**Background**

An automation brand sells drives online to builders of small machines: pick-and-place axes, labellers, small screw drives. It needs a 400 W AC servo motor with a built-in encoder, to go with its own 200 V class amplifier. Motors travel singly by parcel. Dirty or bent contacts on arrival are a costly reason for returns.

**Goals**

- 400 W at 3,000 r/min and up to 4,500 r/min; 1.3 N m continuous and 3.8 N m peak.
- 17-bit position within one turn, sent serially.
- Contacts that arrive clean and straight, and are uncovered by hand.
- Factory cost of at most 70 euros at 100,000 motors a year.

**Constraints**

- Mounting: 60 mm square flange, four M5 screws on a 70 mm circle put in from behind, and a pilot of 50 h7 that is at most 3 mm high.
- Shaft: 14 h6, ending 30 mm from the mounting face, for a DIN 6885 A 5 x 5 x 20 key, with an M4 thread in its end.
- At most 125 mm long behind the mounting face. Apart from the connectors, nothing stands outside the flange's square.
- Mass at most 1.6 kg.
- The shaft's end carries 245 N radially or 98 N of thrust. With the radial load, the bearings last at least 30,000 h at 3,000 r/min.
- Continuous output at 40 °C ambient, on an aluminium plate of 250 x 250 x 12 mm, with the winding inside class B (130 °C).
- IP65 with the plugs on, apart from the shaft's passage. Many motors drive gearboxes, whose oil splashes the shaft.
- The amplifier's cables end in two plugs, each held by two M2 screws. The power plug carries three phases and earth, and earth must make first. The encoder plug carries 5 V and the serial pair.

The designer's answer:

**Torque inside a 60 mm square**

1. **Working point.** 400 W at 314 rad/s is 1.27 N m, so 1.3 N m is the continuous case. I aim for 0.48 N m per ampere: 2.7 A continuous and 8.1 A peak. The back-EMF at 4,500 r/min is then 0.48 / √3 x 471 = 131 V between phases, which leaves the 200 V amplifier room to drive current.

2. **Active size.** The rotor is 32.2 mm across and the stator 44 mm long. At 1.3 N m the force on the rotor's surface is 1.3 / (2π x 0.0161² x 0.044) = 18 kPa, and about 53 kPa at peak. Rare-earth magnets suit that density. A gearbox on a smaller motor would add play and cost.

3. **Twelve separate teeth.** A one-piece stator needs a slot mouth wide enough for a winding needle. Separate teeth are wound in the open and then closed into a ring, so the mouth can be 1.2 mm. The coils also stand only 3.6 mm beyond the stack. Each tooth has 46 turns of 0.5 mm wire, with four coils in series for a phase.

4. **Ten poles in two rows.** Twelve slots and ten poles cog every 6°. Turning the second row of magnets by 3° opposes the two rows. At 4,500 r/min a 2.7 g magnet pulls outward with 0.0027 x 471² x 0.0146 = 9 N. Adhesive and 0.15 mm of glass tape hold that and leave a 0.4 mm air gap.

**A body that leaves the mounting screws free**

5. **Cross section.** A full square would cover the M5 heads. A 60 mm round tube would clear them, but has no room for tie screws outside its seal. A cross of two 60 x 38.4 mm bars does both: its recesses are 5.5 mm from the screws' axes, and M3 tie screws run through its corners.

6. **Three frame pieces.** A cast pot would need draft: 1° over 60 mm is 1 mm a side, all to be turned away. A sawn aluminium extrusion has none. It stands between two die-cast brackets, which suits the volume and the cost aim. The extrusion is 59.4 mm across: at 60, its paint alone would stand outside the flange's square. The 0.3 mm a side takes 0.15 of tolerance and a coat of 0.08, and leaves 0.07 for the bore's place and the housing's turn. The housing weighs 0.11 kg; in steel it would be 0.33 kg.

7. **Holding the torque.** The stator is 0.08 mm larger than the 55 mm bore. At 180 °C the housing opens by 0.2 mm and the stator drops in onto a shoulder. In service, 100 K warmer, the aluminium opens by 0.06 mm more than the steel, so the fit's tolerances must be set to keep some grip. Four tie screws at 0.5 N m give about 3.3 kN; at a friction of 0.15 and 30 mm radius the joints hold 15 N m, against 3.8.

**Bearings and the oily end**

8. **Front bearing.** The bearings' centres are 68.5 mm apart, and the load hangs 40.5 mm in front. The front one carries 245 x 109 / 68.5 = 390 N. A 6202, rated at 7.65 kN, lasts (7,650 / 390)³ x 10⁶ / (60 x 3,000) = 42,000 h. The shaft bends there at 9.9 N m, or 30 MPa nominal; a notch factor of 2.5 makes it 75, against about 250 MPa in rotating bending for C45.

9. **Thrust at the rear.** The rear 6000 carries only 145 N radially, so it also takes the thrust. A retainer holds its outer ring and a circlip its inner ring. The front bearing slides against a 50 N wave washer.

10. **Oil seal.** A sprung lip faces the shaft's end and runs on a hardened, ground track. The track is 14.94 mm, so the front bearing passes over it without scoring it.

**Reading the angle cheaply**

11. **Encoder.** A bought unit with its own bearings would fit the 39 mm left by the length limit, but it repeats parts that the motor has. The cost aim decides for a bare glass disc on the shaft and a reflective sensor. With 512 lines interpolated 256 times it gives 131,072 counts, or 17 bits. Equal lines alone cannot show at power-up which of them the sensor sees. A second track therefore has 512 cells, dark or bright, in which each run of nine occurs only once: 2⁹ = 512 patterns, one for each line. The sensor reads both tracks from 1 to 2 mm, so a nominal 1.5 mm needs no setting.

**Connections without loose power leads**

12. **Power.** A ring-shaped board joins all 24 coil ends. The power socket's blades plug straight into a receptacle on it, which saves hand wiring. Earth is a stud in the housing that stands 0.4 mm higher than the blades, so it makes first when the plug goes in straight. Its tip stays 0.35 mm from the stator, which the housing's tolerance of 0.15 mm a side cannot use up.

13. **Encoder lead.** Five 28 AWG leads loop behind the encoder board to a keyed plug. The loop lets the plug go in while the cover is still off.

14. **Sealing and transit.** O-rings of 1 mm cord in 0.8 mm of room close the housing's ends and the power socket. A gasket closes the cover, and the encoder socket is welded in. Soft caps grip both sockets' shrouds in the parcel and are meant to pull off by hand.

**How the pieces are made**

- Brackets: A380, die-cast, then turned, drilled and tapped.
- Housing: 6063-T6 extrusion, sawn, bored, milled and painted outside.
- Laminations: stamped from 0.5 mm electrical steel and interlocked into packs.
- Bobbins, sockets, encoder base and cover: injection moulded with draft; coil terminals, phase blades and signal pins are moulded in.
- Slot liners and cover gasket: die-cut; the liners are folded hot.
- Coils: enamelled copper, wound on the teeth. Circuit boards: etched FR4.
- Shaft: C45, turned, knurled, milled, hardened under the seal and ground.
- Disc hub: turned aluminium, with bore and disc seat cut in one chucking.
- Retainer, balance plates and contacts: blanked. Earth stud: cold headed.
- Caps: moulded in TPE, which stretches onto the shrouds.
- Bought: bearings, seals, magnets, code disc, sensor, connectors and screws.

**Order of assembly**

1. Fit bobbins and liners to each tooth and wind it. Close and weld the ring, solder the wiring board on, test and pot.
2. Heat the housing and drop the stator in along its dowel.
3. Press the rotor packs on the shaft; bond, wrap, magnetise and balance. Fit the rear bearing and its bracket.
4. Stand the rotor upright and lower the housing over it on guides. Only now press on the front bearing: at 35 mm it is wider than the 33 mm stator bore.
5. Fit the front bracket and, with the housing held square to the flange, the tie screws; then earth stud, power socket and oil seal.
6. Fit encoder base and hub. Centre the disc on the turning shaft, turn it into phase and cure it. Fit the board and store its corrections.
7. Plug the lead in, close the cover, test and push the caps on.

The cover and power socket come off with screws. The stator is potted and shrunk in, so a burnt winding means a new motor.

**Check against the brief**

The model below doesn't yet have the shorter phase blades that this list calls for, and they hold up its release.

- Torque, speed and 400 W: to be tested; the torque constant is an estimate.
- 17 bits: met in resolution by calculation. The board's interpolator and serial driver are not drawn, so serial output and accuracy are to be tested. Position at power-up: met by calculation, as the code track's 512 patterns name each of the 512 lines; the reading itself is to be tested.
- Flange, pilot's diameter, shaft, key and thread: met as drawn, with 60 mm, a 70 mm circle, 49.99 mm, 14 x 30 mm, 5 x 20 mm and M4. The pilot's height of 3 mm is the limit itself, so its tolerance must be minus only.
- Length: met, 110 mm of 125. Body inside the flange's square: not shown yet. 59.4 mm of housing, 0.3 of tolerance and two coats of 0.08 make 59.86 mm, but a turn of 0.2° uses up the rest and the tie holes allow 0.4°; the assembly fixture must hold it closer.
- Mass: met, under 1.4 kg of 1.6.
- 245 N and bearing life: fatigue life met, against 30,000 h, with 42,000 h in front and 88,000 h behind, at 0.56 x 145 + 2 x 50 = 181 N on 4.55 kN. Grease life isn't shown; it has to be worked out from the bearings' heat before release.
- 98 N thrust: met, as 98 + 50 N is under a quarter of the 6000's static 1.96 kN; inward from the shaft's shoulder through the rear bearing onto its bracket, outward through circlip, bearing and retainer.
- Winding inside class B: to be tested. About 70 W of loss at an estimated 1.15 K/W gives 40 + 81 = 121 °C, only 9 K under the limit.
- IP65, and oil splashing the shaft: to be tested.
- Plugs: two M2 threads in each socket and contacts for every line are drawn. Their fit can't be shown until the buyer supplies both plugs' drawings.
- Earth first: not met for a tilted plug. The 0.4 mm is enough if the plug goes in straight and its own contacts lie level, but the farthest blade is 10 mm from the stud, so a tilt of little more than 2° lets a phase make first. The blades must be shortened until earth leads at any tilt that the shroud allows, which leaves them less overlap with the plug's contacts; whether that carries 8.1 A is to be tested. How short they must be follows from the plug's play in the shroud and the depth of its contacts, which have to be taken from the amplifier's plug first.
- Clean, straight contacts: caps fitted; their pull-off by hand and parcel drops to be tested.
- Cost: not costed; quotes must be added up against the 70 euros first. The extrusion, castings, machine-wound teeth, bare encoder and plug-in power socket serve it; the coded disc and its sensor may cost more than plain lines would.

**Weak spots still open**

- The encoder board may reach 90 to 105 °C, an estimate still to be tested. Its connector is rated to 105 °C, so there may be no margin. If the test confirms that, one with a higher rating must replace it.
- There is no thermistor; the amplifier must work out the overload. Unless the buyer confirms that it can, the winding needs one.
- The power socket's front screw hole breaks into the bore, and thread sealant closes it. If it leaks in the IP65 test, the screw must move to a thicker wall.
- Beside the encoder socket, the socket's plate is 2.05 mm from one M5 screw's axis. A straight 4 mm hexagon key can touch it, so that screw needs a short or ball-ended key. The buyer has yet to be asked if that will do.

design.py (build123d, millimetres) builds the pieces and their assembly, and ends with product, the parts list, where each made piece names the folder of its shop programs. Its other words: bodies: what moves as one, the first standing still; joins: how the copies of a body hold; joints: a tree, each at 0 in the pose drawn; loose: taken away before the rest moves; cables: drawn only; order: each copy with the way it comes from, and how far; show: about six seconds of the product at work; stands: false if it is held, hung or bolted down; mounted: what a wall, door or bench holds; yearly: how many are made in a year; spec: the ratings, loads, sizes and flows of such a product; drives: what moves each axis; tools: tool points with their payload. Part 1 of 2:

FILE: design.py
"""AC servo motor: 400 W, 200 V class, 60 mm flange, oil seal, 17-bit optical encoder.

The motor's own frame: z runs along the shaft from the mounting face to the rear, y points
to the sockets, x to the right as seen from the rear. Angles count from +x toward +y.
"""

import math

from build123d import *


# ---- Mounting face: the 60 mm servo flange, PCD 70 for M5 screws, pilot 50 h7
FLANGE, FLANGE_T, FLANGE_R = 60, 7, 4
BOLT_CIRCLE, BOLT_HOLE = 70, 5.8
PILOT_D, PILOT_H = 49.99, 3
RELIEF_W, RELIEF_DEPTH = 1, 0.3
CHAMFER = 0.4
EDGE_BREAK = 0.3  # on the cut edges that a hand meets: the flange's outline, its holes and the keyway
DRAFT, CORE_DRAFT = 1, 3

# ---- Body: a cross whose recesses clear the mounting screws
LOBE_W, LOBE_R, RECESS_R, SEAM = 38.4, 1.2, 5.5, 0.3
HOUSING_W = 59.4  # keeps the extrusion's tolerance and its paint inside the flange's square
REAR_INSET, COVER_INSET = 0.5, 0.7  # the rear bracket and the cover's flange step in from the housing
FRONT_END, HOUSING_L, REAR_T = 16, 60, 10
REAR_Z = FRONT_END + HOUSING_L
REAR_END = REAR_Z + REAR_T
LENGTH = 110
TIE_AT, COVER_SCREW_AT = (15.4, 26.2), (-15.4, 26.2)  # each four times round the axis
M3_CLEAR, M2_CLEAR = 3.4, 2.4
TIE_L, TIE_LEAD, TIE_THREAD, TIE_DRILL = 80, 4.5, 12.8, 13.8  # the screws enter 10; the full thread is 11.3 deep
HOUSING_BORE, SPIGOT_D, SPIGOT_BORE = 55, 54.96, 51.4
FRONT_SPIGOT, REAR_SPIGOT = 3.5, 3
FRONT_RECESS = 0.8  # keeps the bracket 1.7 from the coils' ends
STOP_BORE, STOP_LAND, STOP_RAMP = 54, 0.5, 1  # the shoulder that the stator drops onto
DOWEL_D, DOWEL_HOLE, DOWEL_L, DOWEL_Y, DOWEL_Z = 2.5, 2.48, 3, 26.5, 63.2  # clocks the stator; under the power socket
SPIGOT_END = FRONT_END + FRONT_SPIGOT
CORD, GROOVE_W, GROOVE_DEPTH, JOINT_RING = 1, 1.3, 0.8, 53  # O-rings and their grooves
FRONT_GROOVE, REAR_GROOVE = 0.8, 0.5  # from the joint faces
FRONT_POCKET, FRONT_POCKET_Z, LOBE_CORE, RIB_T, RIBS = (20.2, 25.2), 2.5, (3.8, 2.6, 12), 2, 6
DISH, DISH_DEPTH, RIB_Z = (16, 25.2), 7, 4.5

# ---- Oil seal and bearings
SEAL_D, SEAL_W, SEAL_Z = 37, 5, -2.7
SEAL_RIM, SEAL_HUB, SEAL_RECESS, SEAL_RIBS, SEAL_RIB_W = 31.5, 20.5, 3.8, 6, 1.6
FRONT_BEARING, REAR_BEARING = (15, 21.4, 35, 11, 5.95), (10, 15.1, 26, 8, 4.76)  # 6202, 6000: bore, inner ring, outside, width, ball
FRONT_SEAT, REAR_SEAT, WEB_BORE, REAR_BORE = 35.02, 26.01, 26, 21  # H7 seats
WEB_T, WAVE_OD, WAVE_ID, WAVE_T, WAVE_H = 1.2, 34.6, 29, 0.4, 1.5
WAVE_Z = SEAL_Z + SEAL_W + WEB_T
FRONT_BEARING_Z = WAVE_Z + WAVE_H
REAR_BEARING_Z = REAR_Z + DISH_DEPTH - REAR_BEARING[3]
RETAINER_T, RETAINER_ID, RETAINER_OD, RETAINER_EAR = 3, 22, 32, 7.5
RETAINER_NIP = 0.2  # even the narrowest bearing, 7.88, stands proud of its seat
INNER_SCREW_R, INNER_BOSS_D = 16.3, 6.4  # retainer and encoder screws take turns on one circle
RETAINER_SCREW_L, RETAINER_SINK = 14, 0.2
CIRCLIP_T, CIRCLIP_GROOVE, CIRCLIP_SLOT = 1, 9.6, 1.1  # DIN 471 10 x 1
CIRCLIP_LUG, CIRCLIP_B, CIRCLIP_HOLE, CIRCLIP_WIDE, CIRCLIP_GAP = 3.3, 1.8, 1.5, 3, 2.4

# ---- Stator: 12 segments, each wound with 46 turns
TEETH, TOOTH_0 = 12, 90
SHEET, SHEETS, END_SHEETS, STACK_Z = 0.5, 88, 4, 20.5
STACK = SHEET * SHEETS
STACK_END = STACK_Z + STACK
STATOR_D, STATOR_BORE = 55.08, 33  # the housing is shrunk on at 180 C
TOOTH_W, SLOT_IN, SLOT_OUT, SLOT_MOUTH, TIP_T = 4.7, 17.9, 24.3, 1.2, 0.9
TONGUE_AT, TONGUE_R, BACK_KEYWAY = 26.3, 0.5, (26.3, 2.6)  # the keyway's floor and width
WELD_NOTCH = 0.3  # keeps the seams between the segments under the shrink fit
LOCK_D, LOCK_H, STATOR_LOCKS = 1.2, 0.25, [(20.5, 0), (25, 0)]  # half-sheared interlocks
LINER_T, LINER_R, LINER_FLAP, LINER_PLAY = 0.2, 0.2, 5.9, 0.01
CUFF_T, CUFF_L = 0.8, END_SHEETS * SHEET  # the bobbins lap 2 mm under the liners
SADDLE_H, SADDLE_R, BOBBIN_H, BOBBIN_W, BOBBIN_R = 0.9, 0.8, 3.8, (9, 11.4), 25.4  # widths of the inner and outer flange
WIRE, TURN_PITCH, LAYER_PITCH = 0.5, 0.55, 0.54  # the pitches leave room for the enamel
LAYERS = (10, 10, 10, 10, 6)  # turns in each layer, wound inward and outward by turns
COIL_HALF, COIL_IN, COIL_OUT = TOOTH_W / 2 + LINER_T, SLOT_IN + LINER_T, SLOT_OUT - LINER_T
DECK_H, DECK_R, LEAD_SLOT_Y, LEAD_SLOT_W = 2.3, 26.7, 0.4, 1  # the terminals' deck and the start lead's slot
TERMINAL_R, TERMINAL_ANGLES = 25.3, (-3, -8.6)  # start and finish, from the tooth's middle
TERMINAL_D, TERMINAL_L, TERMINAL_Z = 0.6, 4.8, 0.8
LEAD_R, TIE_OFF_R, TIE_OFF_TURNS = 0.6, 0.56, 1.5  # the leads' bends, and their turns round the terminals
RESIN_R = (16.55, 25.5, 27)  # bore, front ring, rear ring
WIRING_OD, WIRING_ID, WIRING_T, WIRING_HOLES = 53, 33.6, 1, (0.9, 1)
WIRING_Z = STACK_END + BOBBIN_H
RECEPTACLE, RECEPTACLE_Y, RECEPTACLE_SLOT, RECEPTACLE_LEG = (10.1, 5.5, 4.2), 22.5, (4.8, 2.2), 0.8
FEED_Y, FEED_TEETH = (18.2, 21, 18.2), (5, 1, 9)  # U, V and W: the receptacle's staggered legs, and their first coils

# ---- Rotor: 10 poles in two staggered rows
POLES, ROWS, STAGGER = 10, 2, 3
CORE_FLATS, CORE_BORE, KNURL_D = 26.9, 16, 16.09
NIB_W, NIB_H = 0.6, 0.5  # ribs that place the magnets within 0.06
INDEX_D, INDEX_R, LOCK_POLES = 2, 10.7, (1, 4, 6, 9)
MAGNET_W, MAGNET_T, MAGNET_EDGE, MAGNET_L = 8, 2.5, 1.1, 21.8  # the gap between the rows takes the stack's tolerance
MAGNET_Z = (STACK_Z, STACK_END - MAGNET_L)
WRAP_T, WRAP_L = 0.15, 41  # leaves an air gap of 0.4
PLATE_D, PLATE_T = 31.5, 3

# ---- Shaft: end 14 h6 x 30, keyway for a DIN 6885 A 5 x 5 x 20 key
SHAFT_D, SHAFT_OUT, TRACK_Z = 14, 30, -4.2  # on the shoulder, a hub with a 1 mm chamfer stops 0.4 clear of the pilot
SHOULDER_BREAK = 0.2
TRACK_D = 14.94  # the bearing passes over the seal's track without scoring it
FRONT_JOURNAL, REAR_JOURNAL = 15.005, 10.004  # k5, for bearings of C3 clearance
KEY_W, KEY_DEPTH, KEY_L, KEY_Z = 5, 3, 20, -18
END_THREAD, END_THREAD_L, END_DRILL, END_SINK = 4, 10, 13, 5.5
COLLAR_D, NECK_D, TAIL_D, TAIL_Z, TAIL_END = 19, 14, 5.99, 85.5, 93.5
FLAT_DEPTH, FLAT_L = 1, 4.4

# ---- Encoder: reflective, 512 lines interpolated 256 times, and a code track that tells them apart
HUB_D, HUB_BORE, HUB_FLANGE = 12, 6, (15, 1)
HUB_PILOT = (9.7, 1)  # leaves the disc 0.15 each way for centring
HUB_Z = TAIL_Z
SET_SCREW_Z, SET_SCREW_L = 90, 4
DISC_Z, DISC_OD, DISC_ID, DISC_T, TRACK_R = 93.6, 25, 10, 0.5, 10.5
OPTICAL_GAP, SENSOR = 1.5, (5, 5, 0.9)  # the sensor reads from 1 to 2, so the gap needs no setting
BOARD_Z = DISC_Z + DISC_T + OPTICAL_GAP + SENSOR[2]
BOARD_D, BOARD_T, BOARD_HOLE = 38, 1.2, 2.2
BASE_OD, BASE_T, BASE_SPIGOT, BASE_BORE = 38, 2, (20.9, 1.4), 17.5
POST_0, POST_D, DUST_WALL_T, DUST_WALL_H, KEY_SLOT = 60, 5.2, 1.6, 8, 3.6
ROOT_R = DUST_WALL_T / 2  # where wall and posts stand on the base's floor
PEG_ANGLES, PEG_D, PEG_HOLE, PEG_L, PEG_BOSS = (0, 120), 1.5, 1.6, 2.4, 3
ENCODER_TURN = 180  # base and board stand with the header toward the socket
BOARD_SCREW_L, ENCODER_THREAD = 16, 6
HEADER, HEADER_Y, PLUG = (9.5, 5, 4.2), -13.5, (7.5, 5.5, 2.6)  # 5 ways at 1.25, side entry
HEADER_PITCH, HEADER_WAYS, PLUG_DEPTH, CRIMP_DEPTH = 1.25, 5, 3.5, 1

# ---- Encoder cover
GASKET_T, GASKET_W, GASKET_PLAY, REBATE = 1.5, 3.1, 0.2, 1.2  # 50 Shore A, squeezed by a fifth
COVER_H = LENGTH - REAR_END
COVER_WALL, COVER_FLANGE, COVER_EDGE = 2, 3, 1
COVER_SQUARE, COVER_R, ARM_W, ARM_REACH, ARM_TOP, ARM_R = 42.6, 5.5, 22.2, 28.1, 25.8, 2
HEAD_NOTCH, COVER_SCREW_L = 3.2, 8
NECK_X, NECK_Y = (0, 20.8), (14, 26.2)
NECK_RIB, NECK_RIB_Y = (0.7, 2.4), 22
COVER_PEG, COVER_PEG_HOLE, COVER_PEG_AT = (2, 1.8), (2.2, 2.2), (-13.2, 23.2)  # diameter and length
WELL = (15.8, 16)  # the leads' way down from the socket, measured in the weld
SHEAR, SHEAR_L, WELD_LEAD, WELD_PLAY = 0.24, 1.2, 0.8, 0.1  # the shear joint: interference a side, its depth, and the mouth above it

# ---- Sockets and caps: x across the motor, y toward the shaft's end, z away from the axis
POWER_AT, POWER_BASE, POWER_BASE_R = (-5.7, 66), (26.8, 19, 2.9), 1.2
POWER_HOLES = (10.6, 6.6)  # screws on one diagonal, the plug's inserts on the other
POWER_SCREW_L, POWER_HEAD, POWER_THREAD = 5, 3.8, 3.6
POWER_FOOT = (0.7, 0.5)  # the blend along the base's front: its width, and the land under it
POWER_SHROUD, SHROUD_WALL, SHROUD_R, SHROUD_KEY = (15, 8.2, 4.6), 1.1, 1.6, 1.2
SEALED, SEALED_AT, SEALED_R = (15.8, 12), (-0.5, -1.1), (3, 6)  # what the socket's O-ring encloses
CONTACT_T, CONTACT_W, CONTACT_PITCH, CONTACTS = 0.6, 1.4, 3.5, 3  # 2.9 between phases, 2.6 to the earth stud
CONTACT_AT, CONTACT_TOP, CONTACT_COVER = (1.75, -1.2), 6.9, 0.8
CONTACT_CRANK, CONTACT_DROP, CONTACT_TAIL = 5.5, 11.5, 1
SLEEVE, SLEEVE_R, SLEEVE_PLAY = (9.3, 2.7, 6.9), 1, 0.15  # covers the live tails down to the receptacle
SLEEVE_AT = (CONTACT_AT[0], -CONTACT_CRANK)
WINDOW = (SLEEVE[0] + 2 * SLEEVE_PLAY, SLEEVE[1] + 2 * SLEEVE_PLAY, SLEEVE_R + SLEEVE_PLAY)
INSERT_D, INSERT_L = 3, 2.5
SIGNAL_AT, SIGNAL_PLATE, SIGNAL_STEP, SIGNAL_R = (10.5, 99.5), (25.6, 20.4, 2.8), (23.6, 18.4, 0.6), 3  # the plate clears the cover's flange by 0.3
SIGNAL_SHROUD, SIGNAL_INSERTS, SIGNAL_BOSS = (19.4, 15.2, 3.8), 6.8, (5.2, 2.6)
TONGUE_H, TONGUE_T, SIGNAL_FLOOR = WELD_LEAD + SHEAR_L, 1.2, 2
PIN_T, PIN_W, PIN_L, PIN_BARB, PIN_Z = 0.4, 0.8, 8, (1.6, 1), -1.4
PIN_PITCH, PIN_ROWS = 1.5, ((-1.4, 5), (1.4, 4))  # the rear row is wired
POWER_CAP, SIGNAL_CAP = (17.4, 11.2, 6.7, 1.9), (22.8, 18.2, 6, 2.1)  # width, depth, height, the drip on top
CAP_R, CAP_SHOULDER, CAP_LEAN, CAP_GRIP = 3, 2.4, 0.35, 0.2

# ---- Earth point and leads
EARTH_AT, EARTH_SPOT, EARTH_SINK = (-4.8, 1.3), (6.5, 0.5), 3.6  # in the power socket; the spot face takes the paint off
STUD_PIN, STUD_HEX, STUD_THREAD, STUD_NECK = (1.4, 7.4), (4, 1.5), 3.3, (2.7, 0.5)  # the pin makes before the blades do
STUD_ROOM = (4.9, 1.6)
LOCK_WASHER, LOCK_TEETH = (6, 3.2, 0.4), 6  # DIN 6797 J 3.2
SIGNAL_LEAD, LOOP_Y = 0.7, -11  # 28 AWG, and where its service loop turns

PAN_HEADS = {2: (4, 1.6), 3: (5.6, 2.4)}  # ISO 7045
SUNK_HEAD = 6.72  # ISO 10642 M3
UP = (Align.CENTER, Align.CENTER, Align.MIN)
DOWN = (Align.CENTER, Align.CENTER, Align.MAX)


# ---------------------------------------------------------------- shared sketches


def turned(point, angle):
    c, s = math.cos(math.radians(angle)), math.sin(math.radians(angle))
    return (point[0] * c - point[1] * s, point[0] * s + point[1] * c)


def around(point, count, start=0):
    return [turned(point, start + 360 * k / count) for k in range(count)]


MOUNTING_HOLES = around((BOLT_CIRCLE / 2, 0), 4, 45)
TIE_HOLES = around(TIE_AT, 4)
COVER_HOLES = around(COVER_SCREW_AT, 4)
COVER_PEGS = around(COVER_PEG_AT, 2)
RETAINER_HOLES = around((INNER_SCREW_R, 0), 3, POST_0)
ENCODER_HOLES = around((INNER_SCREW_R, 0), 3, POST_0)  # in the base and the board
ENCODER_TAPS = [turned(hole, ENCODER_TURN) for hole in ENCODER_HOLES]
BOARD_PEGS = [turned((INNER_SCREW_R, 0), angle) for angle in PEG_ANGLES]
TOOTH_ANGLES = [TOOTH_0 + 360 * k / TEETH for k in range(TEETH)]
TERMINALS = [turned((TERMINAL_R, 0), angle) for angle in TERMINAL_ANGLES]
TERMINAL_PLACES = [Pos(x, y, TERMINAL_Z) for x, y in TERMINALS]
INDEX_HOLES = around((INDEX_R, 0), 2, STAGGER / 2)
ROTOR_LOCKS = [turned((INDEX_R, 0), 360 * k / POLES) for k in LOCK_POLES]
POWER_SCREWS = [POWER_HOLES, (-POWER_HOLES[0], -POWER_HOLES[1])]
POWER_INSERTS = [(-x, y) for x, y in POWER_SCREWS]
EARTH_SINK_TIP = EARTH_SPOT[1] + EARTH_SINK / 2
DOWEL_AT = (-POWER_AT[0], POWER_AT[1] - DOWEL_Z)
CONTACT_X = [CONTACT_AT[0] + (k - (CONTACTS - 1) / 2) * CONTACT_PITCH for k in range(CONTACTS)]  # U, V, W
FEEDS = [(POWER_AT[0] + x, y) for x, y in zip(CONTACT_X, FEED_Y)]
PIN_XY = [((k - (count - 1) / 2) * PIN_PITCH, y) for y, count in PIN_ROWS for k in range(count)]
CONTACT_PLACES = [Location(Plane.YZ.offset(x - CONTACT_T / 2)) for x in CONTACT_X]
PIN_PLACES = [Pos(x - PIN_T / 2, y, PIN_Z) * Location(Plane.YZ) for x, y in PIN_XY]


def half_section(points):
    """The face between (diameter, z) points, to be revolved about z."""
    return Face(Wire.make_polygon([(d / 2, 0, z) for d, z in points]))


def body_section(inset=0, across=FLANGE):
    length, width = across - 2 * inset, LOBE_W - 2 * inset
    with BuildSketch() as section:
        RectangleRounded(length, width, LOBE_R + 2 * inset)
        RectangleRounded(width, length, LOBE_R + 2 * inset)
        fillet(section.vertices().sort_by_distance((0, 0, 0))[:4], RECESS_R + inset)
    return section.sketch


def cover_section(grow=0):
    """The cover's wall, a square with four arms, grown outward by grow."""
    arm, radius = ARM_W + 2 * grow, max(ARM_R + grow, 1)
    with BuildSketch() as section:
        RectangleRounded(COVER_SQUARE + 2 * grow, COVER_SQUARE + 2 * grow, COVER_R + grow)
        RectangleRounded(2 * (ARM_REACH + grow), arm, radius)
        with Locations((0, (ARM_TOP - ARM_REACH) / 2)):
            RectangleRounded(arm, ARM_TOP + ARM_REACH + 2 * grow, radius)
        fillet(section.vertices().sort_by_distance((0, 0, 0))[:8], 1)
    return section.sketch


def drafted(sketch, z, height, angle=DRAFT):
    """A prism on the sketch from z, up or down, that narrows by the draft angle."""
    prisms = []
    for face in sketch.faces():
        prism = Solid.extrude(face.moved(Pos(0, 0, z)), (0, 0, height))
        walls = [f for f in prism.faces() if abs(f.normal_at().Z) < 0.5]
        prisms.append(prism.draft(walls, Plane((0, 0, z), z_dir=(0, 0, height)), angle))
    return prisms


def drafted_box(width, depth, radius, z, height, at=(0, 0), angle=DRAFT):
    with BuildSketch() as plan:
        with Locations(at):
            RectangleRounded(width, depth, radius)
    return drafted(plan.sketch, z, height, angle)


def ring(outside, inside, height):
    with BuildPart() as part:
        with BuildSketch():
            Circle(outside / 2)
            Circle(inside / 2, mode=Mode.SUBTRACT)
        extrude(amount=height)
    return part.part


def block(size):
    with BuildPart() as part:
        Box(*size, align=UP)
    return part.part


def lamination(section, locks, pierced=False):
    """A core sheet. Its half-sheared pegs enter the next sheet; the sheet that ends a pack is pierced instead."""
    with BuildPart() as sheet:
        extrude(section, amount=SHEET, dir=(0, 0, 1))
        with Locations(*locks):
            Cylinder(LOCK_D / 2, SHEET if pierced else LOCK_H, align=UP, mode=Mode.SUBTRACT)
            if not pierced:
                with Locations((0, 0, SHEET)):
                    Cylinder(LOCK_D / 2, LOCK_H, align=UP)
    return sheet.part


# ---------------------------------------------------------------- frame


def front_body():
    """The front bracket's cast outside: flange and cross, drafted from the mounting face."""
    flange, cross = drafted_box(FLANGE, FLANGE, FLANGE_R, 0, FLANGE_T), drafted(body_section(), 0, FRONT_END)
    with BuildPart() as body:
        add(flange + cross)
    return body.part


def front_pockets():
    """Cored pockets between the ribs round the bearing boss and in the free corners, and the tie screws' lead-ins."""
    with BuildSketch() as plan:
        Circle(FRONT_POCKET[1])
        Circle(FRONT_POCKET[0], mode=Mode.SUBTRACT)
        with PolarLocations(FRONT_POCKET[0], RIBS):
            Rectangle(FRONT_POCKET[0], RIB_T, mode=Mode.SUBTRACT)
        fillet(plan.vertices(), 2)
    with BuildPart() as pockets:
        add(drafted(plan.sketch, FRONT_END, FRONT_POCKET_Z - FRONT_END, CORE_DRAFT))
        fillet(pockets.edges().group_by(Axis.Z)[0], 1)
        with Locations(*[(x, y, FRONT_END) for x, y in COVER_HOLES]):
            Cone(LOBE_CORE[1] / 2, LOBE_CORE[0] / 2, LOBE_CORE[2], align=DOWN)
        with Locations(*[(x, y, FRONT_END) for x, y in TIE_HOLES]):
            Cone(M3_CLEAR / 2 - 0.1, LOBE_CORE[0] / 2, TIE_LEAD, align=DOWN)
    return pockets.part


def pilot_outline():
    """(diameter, z) from the pilot's face to the relief at its root."""
    relief = PILOT_D - 2 * RELIEF_DEPTH
    return [(PILOT_D - 2 * CHAMFER, -PILOT_H), (PILOT_D, CHAMFER - PILOT_H), (PILOT_D, -RELIEF_W), (relief, -RELIEF_W / 2), (relief, 0)]


def make_front_bracket():
    c, groove, recess = CHAMFER, FRONT_END + FRONT_GROOVE, FRONT_END - FRONT_RECESS
    groove_d, body, pockets = HOUSING_BORE - 2 * GROOVE_DEPTH, front_body(), front_pockets()
    with BuildPart() as bracket:
        add(body)
        chamfer(bracket.edges().group_by(Axis.Z)[0], EDGE_BREAK)
        add(pockets, mode=Mode.SUBTRACT)
        revolve(half_section([(0, 0), (0, -PILOT_H), *pilot_outline()]), Axis.Z)
        spigot = [(SPIGOT_BORE, FRONT_END), (SPIGOT_D, FRONT_END), (SPIGOT_D, groove), (groove_d, groove),
                  (groove_d, groove + GROOVE_W), (SPIGOT_D, groove + GROOVE_W), (SPIGOT_D, SPIGOT_END - 2 * c),
                  (SPIGOT_D - 2 * c, SPIGOT_END), (SPIGOT_BORE, SPIGOT_END)]
        revolve(half_section(spigot), Axis.Z)
        bores = [(0, -PILOT_H), (SEAL_D + 2 * c, -PILOT_H), (SEAL_D, 2 * c - PILOT_H), (SEAL_D, SEAL_Z + SEAL_W),
                 (WEB_BORE, SEAL_Z + SEAL_W), (WEB_BORE, WAVE_Z), (FRONT_SEAT, WAVE_Z), (FRONT_SEAT, recess - c),
                 (FRONT_SEAT + 2 * c, recess), (SPIGOT_BORE, recess), (SPIGOT_BORE, FRONT_END), (0, FRONT_END)]
        revolve(half_section(bores), Axis.Z, mode=Mode.SUBTRACT)
        with Locations(*MOUNTING_HOLES):
            Cylinder(BOLT_HOLE / 2, FLANGE_T, align=UP, mode=Mode.SUBTRACT)
        chamfer(bracket.edges(Select.LAST).filter_by(GeomType.CIRCLE), EDGE_BREAK)
        with Locations(*[(x, y, FRONT_END) for x, y in TIE_HOLES]):
            Cylinder(3 / 2, TIE_THREAD, align=DOWN, mode=Mode.SUBTRACT)
            Cylinder(2.5 / 2, TIE_DRILL, align=DOWN, mode=Mode.SUBTRACT)
    return bracket.part


def stop_outline():
    """(diameter, z) of the stator's shoulder in the housing, from the rear."""
    z = STACK_Z - FRONT_END
    return [(HOUSING_BORE, z), (STOP_BORE, z), (STOP_BORE, z - STOP_LAND), (HOUSING_BORE, z - STOP_LAND - STOP_RAMP)]


def make_housing():
    section = body_section(across=HOUSING_W)
    top = Plane((POWER_AT[0], HOUSING_W / 2, POWER_AT[1] - FRONT_END), x_dir=(1, 0, 0), z_dir=(0, 1, 0))
    with BuildPart() as housing:
        extrude(section, amount=HOUSING_L, dir=(0, 0, 1))
        chamfer(housing.edges().filter_by(Axis.Z, reverse=True), SEAM)
        mouth = HOUSING_BORE + 2 * CHAMFER
        bore = [(0, HOUSING_L), (mouth, HOUSING_L), (HOUSING_BORE, HOUSING_L - CHAMFER), *stop_outline(), (HOUSING_BORE, CHAMFER), (mouth, 0), (0, 0)]
        revolve(half_section(bore), Axis.Z, mode=Mode.SUBTRACT)
        with Locations(*TIE_HOLES):
            Cylinder(M3_CLEAR / 2, HOUSING_L, align=UP, mode=Mode.SUBTRACT)
        with BuildSketch(top):
            with Locations(SLEEVE_AT):
                RectangleRounded(*WINDOW)
            with Locations(EARTH_AT):
                Circle(3 / 2)
            with Locations(DOWEL_AT):
                Circle(DOWEL_HOLE / 2)
        extrude(amount=-FLANGE / 6, mode=Mode.SUBTRACT)
        with Locations(top):
            with Locations(EARTH_AT):
                Cylinder(EARTH_SPOT[0] / 2, EARTH_SPOT[1], align=DOWN, mode=Mode.SUBTRACT)
                Cone(0, EARTH_SINK_TIP, EARTH_SINK_TIP, align=DOWN, mode=Mode.SUBTRACT)  # clears the run-out of the stud's thread
            with Locations(*POWER_SCREWS):
                Cylinder(2 / 2, POWER_THREAD, align=DOWN, mode=Mode.SUBTRACT)
                Cylinder(1.6 / 2, POWER_THREAD + 1, align=DOWN, mode=Mode.SUBTRACT)
    return housing.part


def rear_dish(top):
    """The cored room between the rear bracket's wall and its lobed bearing boss, from z = top."""
    with BuildSketch() as boss:
        Circle(DISH[0])
        with Locations(*RETAINER_HOLES, *ENCODER_TAPS):
            Circle(INNER_BOSS_D / 2)
        fillet([v for v in boss.vertices() if abs(math.hypot(v.X, v.Y) - DISH[0]) < 0.01], 2)
    rib = drafted_box(DISH[1] - DISH[0] + 2, RIB_T, 0.5, RIB_Z, DISH_DEPTH, (sum(DISH) / 2 + 1, 0), -CORE_DRAFT)
    lean = math.tan(math.radians(CORE_DRAFT))
    with BuildPart() as dish:
        with Locations((0, 0, top)):
            Cone(DISH[1], DISH[1] - lean * (DISH_DEPTH - top), DISH_DEPTH - top, align=UP, rotation=(0, 0, 30))
        add(drafted(boss.sketch, top, DISH_DEPTH - top, -CORE_DRAFT), mode=Mode.SUBTRACT)
        fillet(dish.edges().group_by(Axis.Z)[-1], 1)
        with PolarLocations(0, RIBS):
            add(rib, mode=Mode.SUBTRACT)
    return dish.part


def make_rear_bracket():
    c, groove_d, boss_z = CHAMFER, HOUSING_BORE - 2 * GROOVE_DEPTH, REAR_BEARING_Z - REAR_Z + RETAINER_NIP
    body, dish = drafted(body_section(REAR_INSET), 0, REAR_T), rear_dish(-REAR_SPIGOT)
    with BuildPart() as bracket:
        add(body)
        spigot = [(0, 0), (SPIGOT_D, 0), (SPIGOT_D, -REAR_GROOVE), (groove_d, -REAR_GROOVE),
                  (groove_d, -REAR_GROOVE - GROOVE_W), (SPIGOT_D, -REAR_GROOVE - GROOVE_W), (SPIGOT_D, c - REAR_SPIGOT),
                  (SPIGOT_D - 2 * c, -REAR_SPIGOT), (2 * DISH[1] - 4, -REAR_SPIGOT), (2 * DISH[1] - 4, boss_z), (0, boss_z)]
        revolve(half_section(spigot), Axis.Z)
        add(dish, mode=Mode.SUBTRACT)
        seat = REAR_SEAT
        bores = [(0, boss_z), (seat + 2 * c, boss_z), (seat, boss_z + c), (seat, DISH_DEPTH), (REAR_BORE, DISH_DEPTH),
                 (REAR_BORE, REAR_T - c), (REAR_BORE + 2 * c, REAR_T), (0, REAR_T)]
        revolve(half_section(bores), Axis.Z, mode=Mode.SUBTRACT)
        with Locations((0, 0, REAR_T)):
            with Locations(*TIE_HOLES):
                Hole(M3_CLEAR / 2)
            with Locations(*COVER_HOLES):
                Hole(3 / 2)
            with Locations(*COVER_PEGS):
                Hole(COVER_PEG_HOLE[0] / 2, COVER_PEG_HOLE[1])
            with Locations(*ENCODER_TAPS):
                Hole(1.6 / 2)
                Hole(2 / 2, ENCODER_THREAD)
            with Locations(*RETAINER_HOLES):
                CounterSinkHole(M3_CLEAR / 2, SUNK_HEAD / 2 + RETAINER_SINK, counter_sink_angle=90)
    return bracket.part


def make_bearing_retainer():
    """Clamps the rear bearing's outer ring, and stays clear of the bracket's boss."""
    with BuildPart() as retainer:
        with BuildSketch() as flat:
            Circle(RETAINER_OD / 2)
            with Locations(*RETAINER_HOLES):
                Circle(RETAINER_EAR / 2)
            fillet([v for v in flat.vertices() if abs(math.hypot(v.X, v.Y) - RETAINER_OD / 2) < 0.01], 3)
            Circle(RETAINER_ID / 2, mode=Mode.SUBTRACT)
            with Locations(*RETAINER_HOLES):
                Circle(3 / 2, mode=Mode.SUBTRACT)
        extrude(amount=RETAINER_T)
    return retainer.part


# ---------------------------------------------------------------- stator


def segment_section(end=False):
    """One tooth along +x with its share of the yoke: a tongue on one side, its groove on the other, a keyway in its back.

    The sheets at a pack's ends are set back from the slot, for the bobbins' cuffs.
    """
    half, bore, flank = 180 / TEETH, STATOR_BORE / 2, TOOTH_W / 2 - CUFF_T * end
    tip = half - math.degrees(SLOT_MOUTH / 2 / bore)
    if end:
        side = [(math.sqrt(bore**2 - flank**2), flank), (SLOT_OUT + CUFF_T, flank), (SLOT_OUT + CUFF_T, BOBBIN_W[1] / 2), turned((TONGUE_AT, 0), half)]
    else:
        side = [turned((bore, 0), tip), turned((bore + TIP_T, 0), tip), (SLOT_IN, COIL_HALF + LINER_T), (SLOT_IN, flank),
                (SLOT_OUT, flank), (SLOT_OUT, SLOT_OUT * math.tan(math.radians(half)))]
    side.append(turned((STATOR_D / 2, 0), half))
    other = [(x, -y) for x, y in side]
    with BuildSketch() as section:
        with BuildLine():
            Polyline(*side)
            ThreePointArc(side[-1], (STATOR_D / 2, 0), other[-1])
            Polyline(*other)
            ThreePointArc(side[0], (bore, 0), other[0])
        make_face()
        if not end:
            with Locations(turned((TONGUE_AT, 0), half)):
                Circle(TONGUE_R - 0.02)
        with Locations(turned((TONGUE_AT, 0), -half)):
            Circle(TONGUE_R, mode=Mode.SUBTRACT)
        with Locations(side[-1], other[-1]):
            Circle(WELD_NOTCH, mode=Mode.SUBTRACT)
        with Locations((BACK_KEYWAY[0], 0)):
            Rectangle(DOWEL_L, BACK_KEYWAY[1], align=(Align.MIN, Align.CENTER), mode=Mode.SUBTRACT)
    return section.sketch


def make_stator_lamination():
    return lamination(segment_section(), STATOR_LOCKS)


def make_stator_end_lamination():
    return lamination(segment_section(end=True), STATOR_LOCKS)


def make_stator_parting_lamination():
    return lamination(segment_section(end=True), STATOR_LOCKS, pierced=True)


def liner_corners():
    """The liner's outside: over the tooth's shoe, along its flank and the yoke, and back over the coil as a flap between the phases."""
    half = 180 / TEETH
    shoe, fold = ((x, x * math.tan(math.radians(half)) - LINER_PLAY) for x in (SLOT_IN, SLOT_OUT))
    return [Vector(p) for p in (shoe, (SLOT_IN, TOOTH_W / 2), (SLOT_OUT, TOOTH_W / 2), fold, Vector(fold) - turned((LINER_FLAP, 0), half))]


def make_slot_liner():
    """Springs in between shoe and yoke, and between the two bobbins; its flap is closed after winding."""
    with BuildPart() as liner:
        with BuildSketch():
            with BuildLine():
                FilletPolyline(*liner_corners(), radius=LINER_R + LINER_T)
                offset(amount=LINER_T, side=Side.LEFT)
            make_face()
        extrude(amount=STACK / 2, both=True)
    return liner.part


def make_bobbin_half():
    """A saddle and two flanges on the pack's end, and a cuff that goes into both slots, under the liners."""
    with BuildSketch() as flanges:
        with Locations((COIL_OUT, 0)):
            Rectangle(DECK_R - COIL_OUT, BOBBIN_W[1], align=(Align.MIN, Align.CENTER))
        Circle(BOBBIN_R, mode=Mode.INTERSECT)
        with Locations((COIL_IN, 0)):
            Rectangle(LINER_T + CUFF_T, BOBBIN_W[0], align=(Align.MAX, Align.CENTER))
    with BuildPart() as bobbin:
        with Locations(((COIL_IN + COIL_OUT) / 2, 0, 0)):
            Box(SLOT_OUT - SLOT_IN, 2 * COIL_HALF, SADDLE_H, align=UP)
        fillet(bobbin.edges().filter_by(Axis.X).group_by(Axis.Z)[-1], SADDLE_R)
        add(drafted(flanges.sketch, 0, BOBBIN_H, DRAFT / 2))
        with BuildSketch():
            with Locations((SLOT_IN, 0)):
                Rectangle(CUFF_T, BOBBIN_W[0], align=(Align.MAX, Align.CENTER))
                Rectangle(SLOT_OUT - SLOT_IN, TOOTH_W, align=(Align.MIN, Align.CENTER))
            with Locations((SLOT_OUT, 0)):
                Rectangle(CUFF_T, BOBBIN_W[1], align=(Align.MIN, Align.CENTER))
            Rectangle(STATOR_D, TOOTH_W - 2 * CUFF_T, mode=Mode.SUBTRACT)
        extrude(amount=-CUFF_L)
    return bobbin.part


def make_terminal_bobbin():
    """The rear half: a deck for the coil's two terminals, and a slot that takes the start lead down outside the winding."""
    half, pin = make_bobbin_half(), make_terminal_pin()
    with BuildSketch() as deck:
        with Locations((COIL_OUT, -BOBBIN_W[1] / 2)):
            Rectangle(2 * DECK_H, (BOBBIN_W[1] + LEAD_SLOT_W) / 2 + LEAD_SLOT_Y, align=Align.MIN)
        Circle(DECK_R, mode=Mode.INTERSECT)
    with BuildPart() as bobbin:
        add(half)
        extrude(deck.sketch, amount=BOBBIN_H, dir=(0, 0, 1), mode=Mode.SUBTRACT)
        extrude(deck.sketch, amount=DECK_H, dir=(0, 0, 1))
        with Locations((COIL_OUT, LEAD_SLOT_Y, SADDLE_H)):
            Box(2 * DECK_H, LEAD_SLOT_W, BOBBIN_H, align=(Align.MIN, Align.CENTER, Align.MIN), mode=Mode.SUBTRACT)
        add([pin.moved(place) for place in TERMINAL_PLACES], mode=Mode.SUBTRACT)
    return bobbin.part


def make_terminal_pin():
    return dowel(TERMINAL_D, TERMINAL_L)


LEAD_H = DECK_H + LAYER_PITCH / 2  # where the leads leave the terminals, above the pack
LAST_LEG = (COIL_OUT - WIRE / 2 - LAYERS[-1] * TURN_PITCH, -COIL_HALF - WIRE / 2 - (len(LAYERS) - 1) * LAYER_PITCH)
FINISH_REACH = Vector(TERMINALS[1]) - LAST_LEG
FINISH_SLANT = math.degrees(math.atan2(FINISH_REACH.Y, FINISH_REACH.X) - math.asin(TIE_OFF_R / FINISH_REACH.length))
COIL_START = Plane((TERMINALS[0][0] - TIE_OFF_R, TERMINALS[0][1] + WIRE / 2, STACK / 2 + LEAD_H + TIE_OFF_TURNS * TURN_PITCH),
                   x_dir=(1, 0, 0), z_dir=(0, -1, 0))  # about the middle of the pack: z along the wire, x the way it bends


def winding():
    """The wire's way, as (straight run, turn about the wire, bend, radius, pitch).

    Each turn moves on in its two front bends; the wire climbs onto the next layer at the rear end.
    """
    radii = [SADDLE_R + WIRE / 2 + layer * LAYER_PITCH for layer, turns in enumerate(LAYERS) for _ in range(turns)]
    pitches = [2 * TURN_PITCH * (-1) ** layer for layer, turns in enumerate(LAYERS) for _ in range(turns)]
    (x, y), flat, rise = TERMINALS[0], COIL_HALF - SADDLE_R, SADDLE_H - SADDLE_R
    leg, tie_off = STACK + 2 * rise, 360 * TIE_OFF_TURNS
    start = [(WIRE / 2, 0, tie_off, TIE_OFF_R, -TURN_PITCH),  # round the terminal
             (LEAD_SLOT_Y - y - LEAD_R, -90, 90, LEAD_R, 0),  # down the slot
             (LEAD_H - SADDLE_H - WIRE / 2 - 2 * LEAD_R, 90, 90, LEAD_R, 0),  # along its floor
             (x + TIE_OFF_R - COIL_OUT + WIRE / 2 - 2 * LEAD_R, 90, 90, LEAD_R, 0),  # onto the saddle
             (flat - LEAD_SLOT_Y - LEAD_R, 90, 90, radii[0], 0)]
    turns = []
    for r, next_r, pitch in zip(radii, [*radii[1:], 0], pitches):
        turns += [(leg, 0, 90, r, pitch), (2 * flat, 0, 90, r, pitch), (leg, 0, 90, r, 0), (2 * flat + next_r - r, 0, 90, r, 0)]
    finish = [(leg + LEAD_H - rise - LEAD_R, FINISH_SLANT - 90, 90, LEAD_R, 0),  # past the top layer's corner
              (math.sqrt(FINISH_REACH.length**2 - TIE_OFF_R**2) - LEAD_R, 90, tie_off, TIE_OFF_R, TURN_PITCH),
              (WIRE / 2, 0, 0, 0, 0)]
    return start + turns[:-2] + finish


def make_coil():
    with BuildSketch() as section:
        Circle(WIRE / 2)
    place, runs = Location(COIL_START), []
    for run, turn, bend, radius, pitch in winding():
        runs.append(place * extrude(section.sketch, amount=run))
        place *= Location((0, 0, run), (0, 0, turn))
        for _ in range(round(bend / 90)):
            axis = Location(Plane((radius, 0, 0), x_dir=(-1, 0, 0), z_dir=(0, pitch or 1, 0)))
            quarter = Edge.make_helix(abs(pitch), abs(pitch) / 4, radius, lefthand=pitch < 0) if pitch else Edge.make_circle(radius, start_angle=0, end_angle=90)
            runs.append(place * sweep(section.sketch, path=axis * quarter, is_frenet=True))
            place *= Location((radius, pitch / 4, radius), (0, 90, 0))
    skin = [face for run in runs for face in run.faces().filter_by(GeomType.PLANE, reverse=True)]
    with BuildPart() as coil:
        add(Solid(Shell([*skin, *[end * section.sketch.face() for end in (Location(COIL_START), place)]])))
    return coil.part


def coil_room():
    """What a coil and its leads take: four full layers, and a fifth in the slot's wide part."""
    tied = TIE_OFF_R + LEAD_SLOT_W / 3
    with BuildPart() as room:
        for layer in (3, 4):
            length, build = WIRE + LAYERS[layer] * TURN_PITCH, WIRE + layer * LAYER_PITCH
            with BuildSketch(Plane.YZ.offset(COIL_OUT)):
                RectangleRounded(2 * (COIL_HALF + build), STACK + 2 * (SADDLE_H + build), SADDLE_R + build)
            extrude(amount=-length)
        with BuildSketch(Plane.XY.offset(STACK / 2)):
            with Locations(*TERMINALS):
                Circle(tied)
            with Locations(Location(LAST_LEG, FINISH_SLANT) * Pos(FINISH_REACH.length / 2, 0)):
                SlotCenterToCenter(FINISH_REACH.length, WIRE + 0.12)
            with Locations((COIL_OUT, TERMINALS[0][1])):
                Rectangle(TERMINALS[0][0] + tied - COIL_OUT, LEAD_SLOT_Y + LEAD_SLOT_W / 3 - TERMINALS[0][1], align=Align.MIN)
        extrude(amount=2 * BOBBIN_H)
    return room.part


FRONT_BOBBIN, REAR_BOBBIN = Rot(180, 0, 0), Pos(0, 0, STACK)


def make_stator_resin():
    """Two rings over the coil ends, joined by a bar down each slot's mouth."""
    tooth = [Pos(0, 0, STACK / 2) * coil_room(), FRONT_BOBBIN * make_bobbin_half(), REAR_BOBBIN * make_terminal_bobbin()]
    bore, *rims = RESIN_R
    with BuildPart() as resin:
        for z, rim in zip((-BOBBIN_H, STACK), rims):
            with BuildSketch(Plane.XY.offset(z)):
                Circle(rim)
                Circle(bore, mode=Mode.SUBTRACT)
            extrude(amount=BOBBIN_H)
        with BuildSketch():
            with PolarLocations(SLOT_IN, TEETH, 180 / TEETH):
                Rectangle(SLOT_MOUTH, SLOT_MOUTH, align=(Align.MAX, Align.CENTER))
        extrude(amount=STACK)
        for piece in tooth:
            with PolarLocations(0, TEETH):
                add(piece, mode=Mode.SUBTRACT)
    return resin.part


def make_wiring_board():
    with BuildPart() as board:
        with BuildSketch():
            Circle(WIRING_OD / 2)
            Circle(WIRING_ID / 2, mode=Mode.SUBTRACT)
            with Locations(*[turned(terminal, angle) for angle in TOOTH_ANGLES for terminal in TERMINALS]):
                Circle(WIRING_HOLES[0] / 2, mode=Mode.SUBTRACT)
            with Locations(*FEEDS):
                Circle(WIRING_HOLES[1] / 2, mode=Mode.SUBTRACT)
        extrude(amount=WIRING_T)
    return board.part


def make_phase_receptacle():
    """Three walled spring contacts that take the socket's blades; its mouth is on y = 0."""
    depth, width = RECEPTACLE_SLOT
    with BuildPart() as receptacle:
        Box(*RECEPTACLE, align=(Align.CENTER, Align.MAX, Align.MIN))
        with BuildSketch(Plane.XZ):
            with Locations((0, POWER_AT[1] + CONTACT_CRANK - WIRING_Z - WIRING_T)):
                with GridLocations(CONTACT_PITCH, 0, CONTACTS, 1):
                    Rectangle(CONTACT_T, width)
        extrude(amount=depth, mode=Mode.SUBTRACT)
        chamfer([edge for wire in receptacle.faces().sort_by(Axis.Y)[-1].inner_wires() for edge in wire.edges()], CONTACT_T)
        with Locations(*[(x - FEEDS[1][0], y - RECEPTACLE_Y) for x, y in FEEDS]):
            Cylinder(RECEPTACLE_LEG / 2, WIRING_T, align=DOWN)
    return receptacle.part


# ---------------------------------------------------------------- rotor


def shaft_outline():
    """(diameter, z) from the drive end to the encoder's end."""
    c, collar, seat, seat_end = CHAMFER, FRONT_BEARING_Z + FRONT_BEARING[3], STACK_Z - PLATE_T, STACK_END + PLATE_T
    return [(SHAFT_D - 2 * c, -SHAFT_OUT), (SHAFT_D, c - SHAFT_OUT), (SHAFT_D, TRACK_Z), (TRACK_D, TRACK_Z),
            (TRACK_D, WAVE_Z), (FRONT_JOURNAL, WAVE_Z), (FRONT_JOURNAL, collar), (COLLAR_D, collar), (COLLAR_D, seat),
            (KNURL_D, seat), (KNURL_D, seat_end), (NECK_D, seat_end + PLATE_T), (NECK_D, REAR_BEARING_Z),
            (REAR_JOURNAL, REAR_BEARING_Z), (REAR_JOURNAL, TAIL_Z - c), (REAR_JOURNAL - 2 * c, TAIL_Z),
            (TAIL_D, TAIL_Z), (TAIL_D, TAIL_END - c), (TAIL_D - 2 * c, TAIL_END)]


def make_shaft():
    with BuildPart() as shaft:
        revolve(half_section([(0, -SHAFT_OUT), *shaft_outline(), (0, TAIL_END)]), Axis.Z)
        chamfer(shaft.faces().filter_by(Plane.XY).sort_by(Axis.Z)[1].outer_wire().edges(), SHOULDER_BREAK)
        with BuildSketch(Plane.XY.offset(REAR_BEARING_Z + REAR_BEARING[3])):
            Circle(NECK_D / 2)
            Circle(CIRCLIP_GROOVE / 2, mode=Mode.SUBTRACT)
        extrude(amount=CIRCLIP_SLOT, mode=Mode.SUBTRACT)
        with BuildSketch(Plane.ZX.offset(SHAFT_D / 2 - KEY_DEPTH)):
            with Locations((KEY_Z, 0)):
                SlotOverall(KEY_L, KEY_W)
        extrude(amount=KEY_DEPTH, mode=Mode.SUBTRACT)
        chamfer(shaft.edges(Select.LAST).filter_by_position(Axis.Y, (SHAFT_D - KEY_DEPTH) / 2 + EDGE_BREAK, SHAFT_D), EDGE_BREAK)
        with Locations((0, HUB_BORE / 2, SET_SCREW_Z)):
            Box(HUB_BORE, 2 * FLAT_DEPTH, FLAT_L, mode=Mode.SUBTRACT)
        with Locations(Plane((0, 0, -SHAFT_OUT), z_dir=(0, 0, -1))):
            CounterSinkHole(END_THREAD / 2, END_SINK / 2, END_THREAD_L, counter_sink_angle=60)
            Hole(3.3 / 2, END_DRILL)
    return shaft.part


def rotor_section():
    """Ten flats with ribs between. The index holes lie half the stagger off a pole, so a pack that is turned over on their pins is staggered."""
    with BuildSketch() as section:
        core = RegularPolygon(CORE_FLATS / 2, POLES, major_radius=False, rotation=180 / POLES)
        with PolarLocations(core.radius, POLES, 180 / POLES):
            RectangleRounded(2 * NIB_H, NIB_W, SHEET / 2)
        Circle(CORE_BORE / 2, mode=Mode.SUBTRACT)
        with Locations(*INDEX_HOLES):
            Circle(INDEX_D / 2, mode=Mode.SUBTRACT)
    return section.sketch


def make_rotor_lamination():
    return lamination(rotor_section(), ROTOR_LOCKS)


def make_rotor_parting_lamination():
    return lamination(rotor_section(), ROTOR_LOCKS, pierced=True)


def make_magnet():
    """A loaf: flat on the core, crowned toward the gap."""
    half = MAGNET_W / 2
    with BuildPart() as magnet:
        with BuildSketch():
            with BuildLine():
                Polyline((MAGNET_EDGE, half), (0, half), (0, -half), (MAGNET_EDGE, -half))
                ThreePointArc((MAGNET_EDGE, -half), (MAGNET_T, 0), (MAGNET_EDGE, half))
            make_face()
        extrude(amount=MAGNET_L)
    return magnet.part


def make_magnet_wrap():
    crowns = CORE_FLATS + 2 * MAGNET_T
    return ring(crowns + 2 * WRAP_T, crowns, WRAP_L)


def make_balance_plate():
    return ring(PLATE_D, CORE_BORE, PLATE_T)


# ---------------------------------------------------------------- encoder


def hub_outline():
    """(diameter, z) from the hub's front face to the disc's pilot."""
    c, seat = CHAMFER, DISC_Z - HUB_Z
    flange, top = seat - HUB_FLANGE[1], seat + HUB_PILOT[1]
    return [(HUB_D, 0), (HUB_D, flange), (HUB_FLANGE[0], flange), (HUB_FLANGE[0], seat),
            (HUB_PILOT[0], seat), (HUB_PILOT[0], top - c), (HUB_PILOT[0] - 2 * c, top)]


def make_disc_hub():
    outline = hub_outline()
    with BuildPart() as hub:
        revolve(half_section([(HUB_BORE, CHAMFER), (HUB_BORE + 2 * CHAMFER, 0), *outline, (HUB_BORE, outline[-1][1])]), Axis.Z)
        with Locations(Location((0, 0, SET_SCREW_Z - HUB_Z), (-90, 0, 0))):
            Cylinder(3 / 2, HUB_D, align=UP, mode=Mode.SUBTRACT)
    return hub.part


def make_code_disc():
    return ring(DISC_OD, DISC_ID, DISC_T)

def make_encoder_base():
    height, lean = BOARD_Z - REAR_END, math.tan(math.radians(DRAFT))
    with BuildPart() as base:
        Cylinder(BASE_OD / 2 + 2 * ROOT_R, BASE_T, align=UP)
        Cylinder(BASE_SPIGOT[0] / 2, BASE_SPIGOT[1], align=DOWN)
        chamfer(base.edges().sort_by(Axis.Z)[0], CHAMFER)
        Cylinder(BASE_BORE / 2, BASE_SPIGOT[1], align=DOWN, mode=Mode.SUBTRACT)
        Hole(HUB_D / 2 + 0.5)
        foot, top = BASE_T, BASE_T + DUST_WALL_H
        revolve(half_section([(2 * INNER_SCREW_R + side * (DUST_WALL_T - 2 * lean * (z - foot)), z)
                              for side, z in ((1, foot), (1, top), (-1, top), (-1, foot))]), Axis.Z)
        add(drafted_box(KEY_SLOT, KEY_SLOT, 0.3, foot, DUST_WALL_H, (0, -INNER_SCREW_R), -DRAFT), mode=Mode.SUBTRACT)  # for the set screw's key
        with Locations(*BOARD_PEGS):
            Cone(PEG_BOSS / 2, PEG_BOSS / 2 - lean * top, top, align=UP)
            Cylinder(PEG_D / 2, top + PEG_L, align=UP)
        chamfer(base.edges().group_by(Axis.Z)[-1], CHAMFER)
        with Locations(*ENCODER_HOLES):
            Cone(POST_D / 2, POST_D / 2 - lean * height, height, align=UP)
            Cone(M2_CLEAR / 2 + lean * height, M2_CLEAR / 2, height, align=UP, mode=Mode.SUBTRACT)
        floor = base.edges().filter_by_position(Axis.Z, foot - 0.01, foot + 0.01)
        fillet([edge for edge in floor if abs(math.hypot((edge @ 0.5).X, (edge @ 0.5).Y) - INNER_SCREW_R) < POST_D / 2], ROOT_R)
        Cone(BASE_OD / 2 + lean * COVER_H, BASE_OD / 2 - lean * COVER_H, 2 * COVER_H, mode=Mode.INTERSECT)  # the drafted rim, where the posts' fillets run out
    return base.part


def make_encoder_board():
    with BuildPart() as board:
        with BuildSketch():
            Circle(BOARD_D / 2)
            with Locations(*ENCODER_HOLES):
                Circle(BOARD_HOLE / 2, mode=Mode.SUBTRACT)
            with Locations(*BOARD_PEGS):
                Circle(PEG_HOLE / 2, mode=Mode.SUBTRACT)
        extrude(amount=BOARD_T)
    return board.part


def plug_section(play=0):
    """The lead plug's end view, with the rib that keys it."""
    with BuildSketch(Plane.XZ) as section:
        Rectangle(PLUG[0] + play, PLUG[2] + play)
        with Locations((PLUG[0] / 4, PLUG[2] / 2)):
            Rectangle(0.8 + play, 0.6 + play)
    return section.sketch


def make_board_header():
    mouth = plug_section().moved(Pos(0, PLUG_DEPTH - HEADER[1] / 2, HEADER[2] / 2))
    with BuildPart() as header:
        Box(*HEADER, align=UP)
        extrude(mouth, amount=PLUG_DEPTH, dir=(0, -1, 0), mode=Mode.SUBTRACT)
    return header.part


def make_lead_plug():
    section = plug_section()
    with BuildPart() as plug:
        extrude(section, amount=PLUG[1], dir=(0, -1, 0))
        with BuildSketch(Plane.XZ.offset(PLUG[1])):
            with GridLocations(HEADER_PITCH, 0, HEADER_WAYS, 1):
                Rectangle(SIGNAL_LEAD + 0.1, SIGNAL_LEAD + 0.3)
        extrude(amount=-CRIMP_DEPTH, mode=Mode.SUBTRACT)
    return plug.part


def head_notches(points):
    """Room for a screw head in each of the cross's corners at points."""
    with BuildSketch() as notches:
        for x, y in points:
            with Locations((x + math.copysign(HEAD_NOTCH, x), y + math.copysign(HEAD_NOTCH, y))):
                RectangleRounded(4 * HEAD_NOTCH, 4 * HEAD_NOTCH, HEAD_NOTCH)
    return notches.sketch


def cover_outside():
    section, notches = body_section(COVER_INSET), head_notches(TIE_HOLES)
    with BuildSketch() as flange:
        add(section)
        add(notches, mode=Mode.SUBTRACT)
    height = COVER_H - COVER_FLANGE
    walls = drafted(cover_section(), COVER_FLANGE, height)
    with BuildPart() as neck:
        with Locations((NECK_X[0], NECK_Y[0], COVER_FLANGE)):
            Box(NECK_X[1] - NECK_X[0], NECK_Y[1] - NECK_Y[0], height, align=Align.MIN)
        draft(neck.faces().filter_by(Axis.X) + neck.faces().sort_by(Axis.Y)[:1], Plane.XY.offset(COVER_FLANGE), DRAFT)
    with BuildPart() as cover:
        add(walls)
        fillet(cover.edges().group_by(Axis.Z)[-1], COVER_EDGE)
        add(neck.part)
        add(drafted_box(2 * NECK_RIB[0], NECK_RIB[1], 0.5, COVER_FLANGE, height, (NECK_X[1], NECK_RIB_Y)))
        extrude(flange.sketch, amount=COVER_FLANGE, dir=(0, 0, 1))
        with Locations(*COVER_HOLES):
            Hole(M3_CLEAR / 2, COVER_FLANGE)
        with Locations(*COVER_PEGS):
            Cylinder(COVER_PEG[0] / 2, COVER_PEG[1], align=DOWN)
        chamfer(cover.edges().group_by(Axis.Z)[0], CHAMFER)
    return cover.part


def cover_room():
    walls, rebate = drafted(cover_section(-COVER_WALL), 0, COVER_H - COVER_WALL), drafted(cover_section(), 0, REBATE)
    with BuildPart() as room:
        add(walls)
        fillet(room.edges().group_by(Axis.Z)[-1], COVER_EDGE / 2)
        add(rebate)
    return room.part


def well_box(grow, depth):
    return drafted_box(WELL[0] + 2 * grow, WELL[1] + 2 * grow, SHROUD_R + grow, 0, -depth)


def cover_well(welded):
    """A mouth that guides the socket's tongue, over a well that is narrower than the tongue; the weld melts half of that off each."""
    top = Plane((SIGNAL_AT[0], NECK_Y[1], SIGNAL_AT[1] - REAR_END), x_dir=(1, 0, 0), z_dir=(0, 1, 0))
    with BuildPart() as well:
        add(well_box(SHEAR / 2 + WELD_PLAY, WELD_LEAD))
        add(well_box(-SHEAR / 2, NECK_Y[1] - NECK_Y[0]))
        if welded:
            add(well_box(0, TONGUE_H))
    return well.part.moved(Location(top))


def make_encoder_cover(welded=True):
    outside, room, well = cover_outside(), cover_room(), cover_well(welded)
    with BuildPart() as cover:
        add(outside)
        add(room, mode=Mode.SUBTRACT)
        add(well, mode=Mode.SUBTRACT)
    return cover.part


def make_cover_gasket():
    outer, inner = cover_section(-GASKET_PLAY), cover_section(-GASKET_PLAY - GASKET_W)
    with BuildPart() as gasket:
        with BuildSketch():
            add(outer)
            add(inner, mode=Mode.SUBTRACT)
        extrude(amount=GASKET_T)
    return gasket.part


# ---------------------------------------------------------------- sockets and caps


def shroud(size, z):
    """The wall round a socket's contacts, with a rib that keys the plug."""
    width, depth, height = size
    wall = drafted_box(width, depth, SHROUD_R, z, height, angle=DRAFT / 2)
    room = drafted_box(width - 2 * SHROUD_WALL, depth - 2 * SHROUD_WALL, SHROUD_R - SHROUD_WALL, z, height, angle=-DRAFT)
    key = drafted_box(SHROUD_KEY, SHROUD_KEY, 0.3, z, height, (width / 8, depth / 2 - SHROUD_WALL))
    with BuildPart() as part:
        add(wall)
        add(room, mode=Mode.SUBTRACT)
        add(key)
    return part.part


def sealed_section(grow):
    """The inner edge of the power socket's O-ring groove, grown outward by grow."""
    with BuildSketch() as section:
        with Locations(SEALED_AT):
            Rectangle(SEALED[0] + 2 * grow, SEALED[1] + 2 * grow)
        fillet(section.vertices().sort_by_distance(POWER_SCREWS[1])[1:], SEALED_R[0] + grow)
        fillet(section.vertices().sort_by_distance(POWER_SCREWS[1])[0], SEALED_R[1] + grow)  # keeps the groove off the rear screw's hole
    return section.sketch


def power_socket_body():
    (width, depth, height), (blend, land) = POWER_BASE, POWER_FOOT
    base, wall = drafted_box(width, depth, POWER_BASE_R, 0, height), shroud(POWER_SHROUD, height)
    groove = sealed_section(GROOVE_W) - sealed_section(0)
    sleeve = drafted_box(*SLEEVE[:2], SLEEVE_R, 0, -SLEEVE[2], SLEEVE_AT, DRAFT / 2)
    with BuildPart() as socket:
        add(base)
        fillet(socket.edges().group_by(Axis.Z)[-1], 0.3)
        with BuildSketch(Plane.YZ):
            with Locations((depth / 2, 0)):
                Rectangle(2 * blend, land + blend, align=(Align.CENTER, Align.MIN))
            with Locations((depth / 2 + blend, land + blend + 0.1)):
                Circle(blend + 0.1, mode=Mode.SUBTRACT)
        extrude(amount=width / 2 - POWER_BASE_R, both=True)
        add(wall)
        extrude(groove, amount=GROOVE_DEPTH, dir=(0, 0, 1), mode=Mode.SUBTRACT)
        add(sleeve)
        with Locations(EARTH_AT):
            Cylinder(STUD_ROOM[0] / 2, STUD_ROOM[1], align=UP, mode=Mode.SUBTRACT)
            Cylinder(STUD_PIN[0] / 2 + 0.1, height, align=UP, mode=Mode.SUBTRACT)
        with Locations((0, 0, height)):
            with Locations(*POWER_SCREWS):
                CounterSinkHole(M2_CLEAR / 2 - 0.1, POWER_HEAD / 2, counter_sink_angle=90)
            with Locations(*POWER_INSERTS):
                Hole(INSERT_D / 2)
    return socket.part


def make_power_socket():
    body, contact = power_socket_body(), make_power_contact()
    with BuildPart() as socket:
        add(body)
        add([contact.moved(place) for place in CONTACT_PLACES], mode=Mode.SUBTRACT)
    return socket.part


def make_power_contact():
    """A blade, cranked back inside the socket's floor; its tail plugs into the receptacle behind the stator."""
    near, far = CONTACT_AT[1] + CONTACT_W / 2, CONTACT_AT[1] - CONTACT_W / 2
    back, front = -CONTACT_CRANK - CONTACT_TAIL / 2, -CONTACT_CRANK + CONTACT_TAIL / 2
    low, high = CONTACT_COVER, CONTACT_COVER + CONTACT_TAIL
    with BuildPart() as contact:
        with BuildSketch() as flat:
            Polygon((near, CONTACT_TOP), (far, CONTACT_TOP), (far, high), (back, high), (back, -CONTACT_DROP),
                    (front, -CONTACT_DROP), (front, low), (near, low), align=None)
            levels = flat.vertices().group_by(Axis.Y)
            chamfer(levels[0] + levels[-1], CONTACT_T / 2)
        extrude(amount=CONTACT_T)
    return contact.part
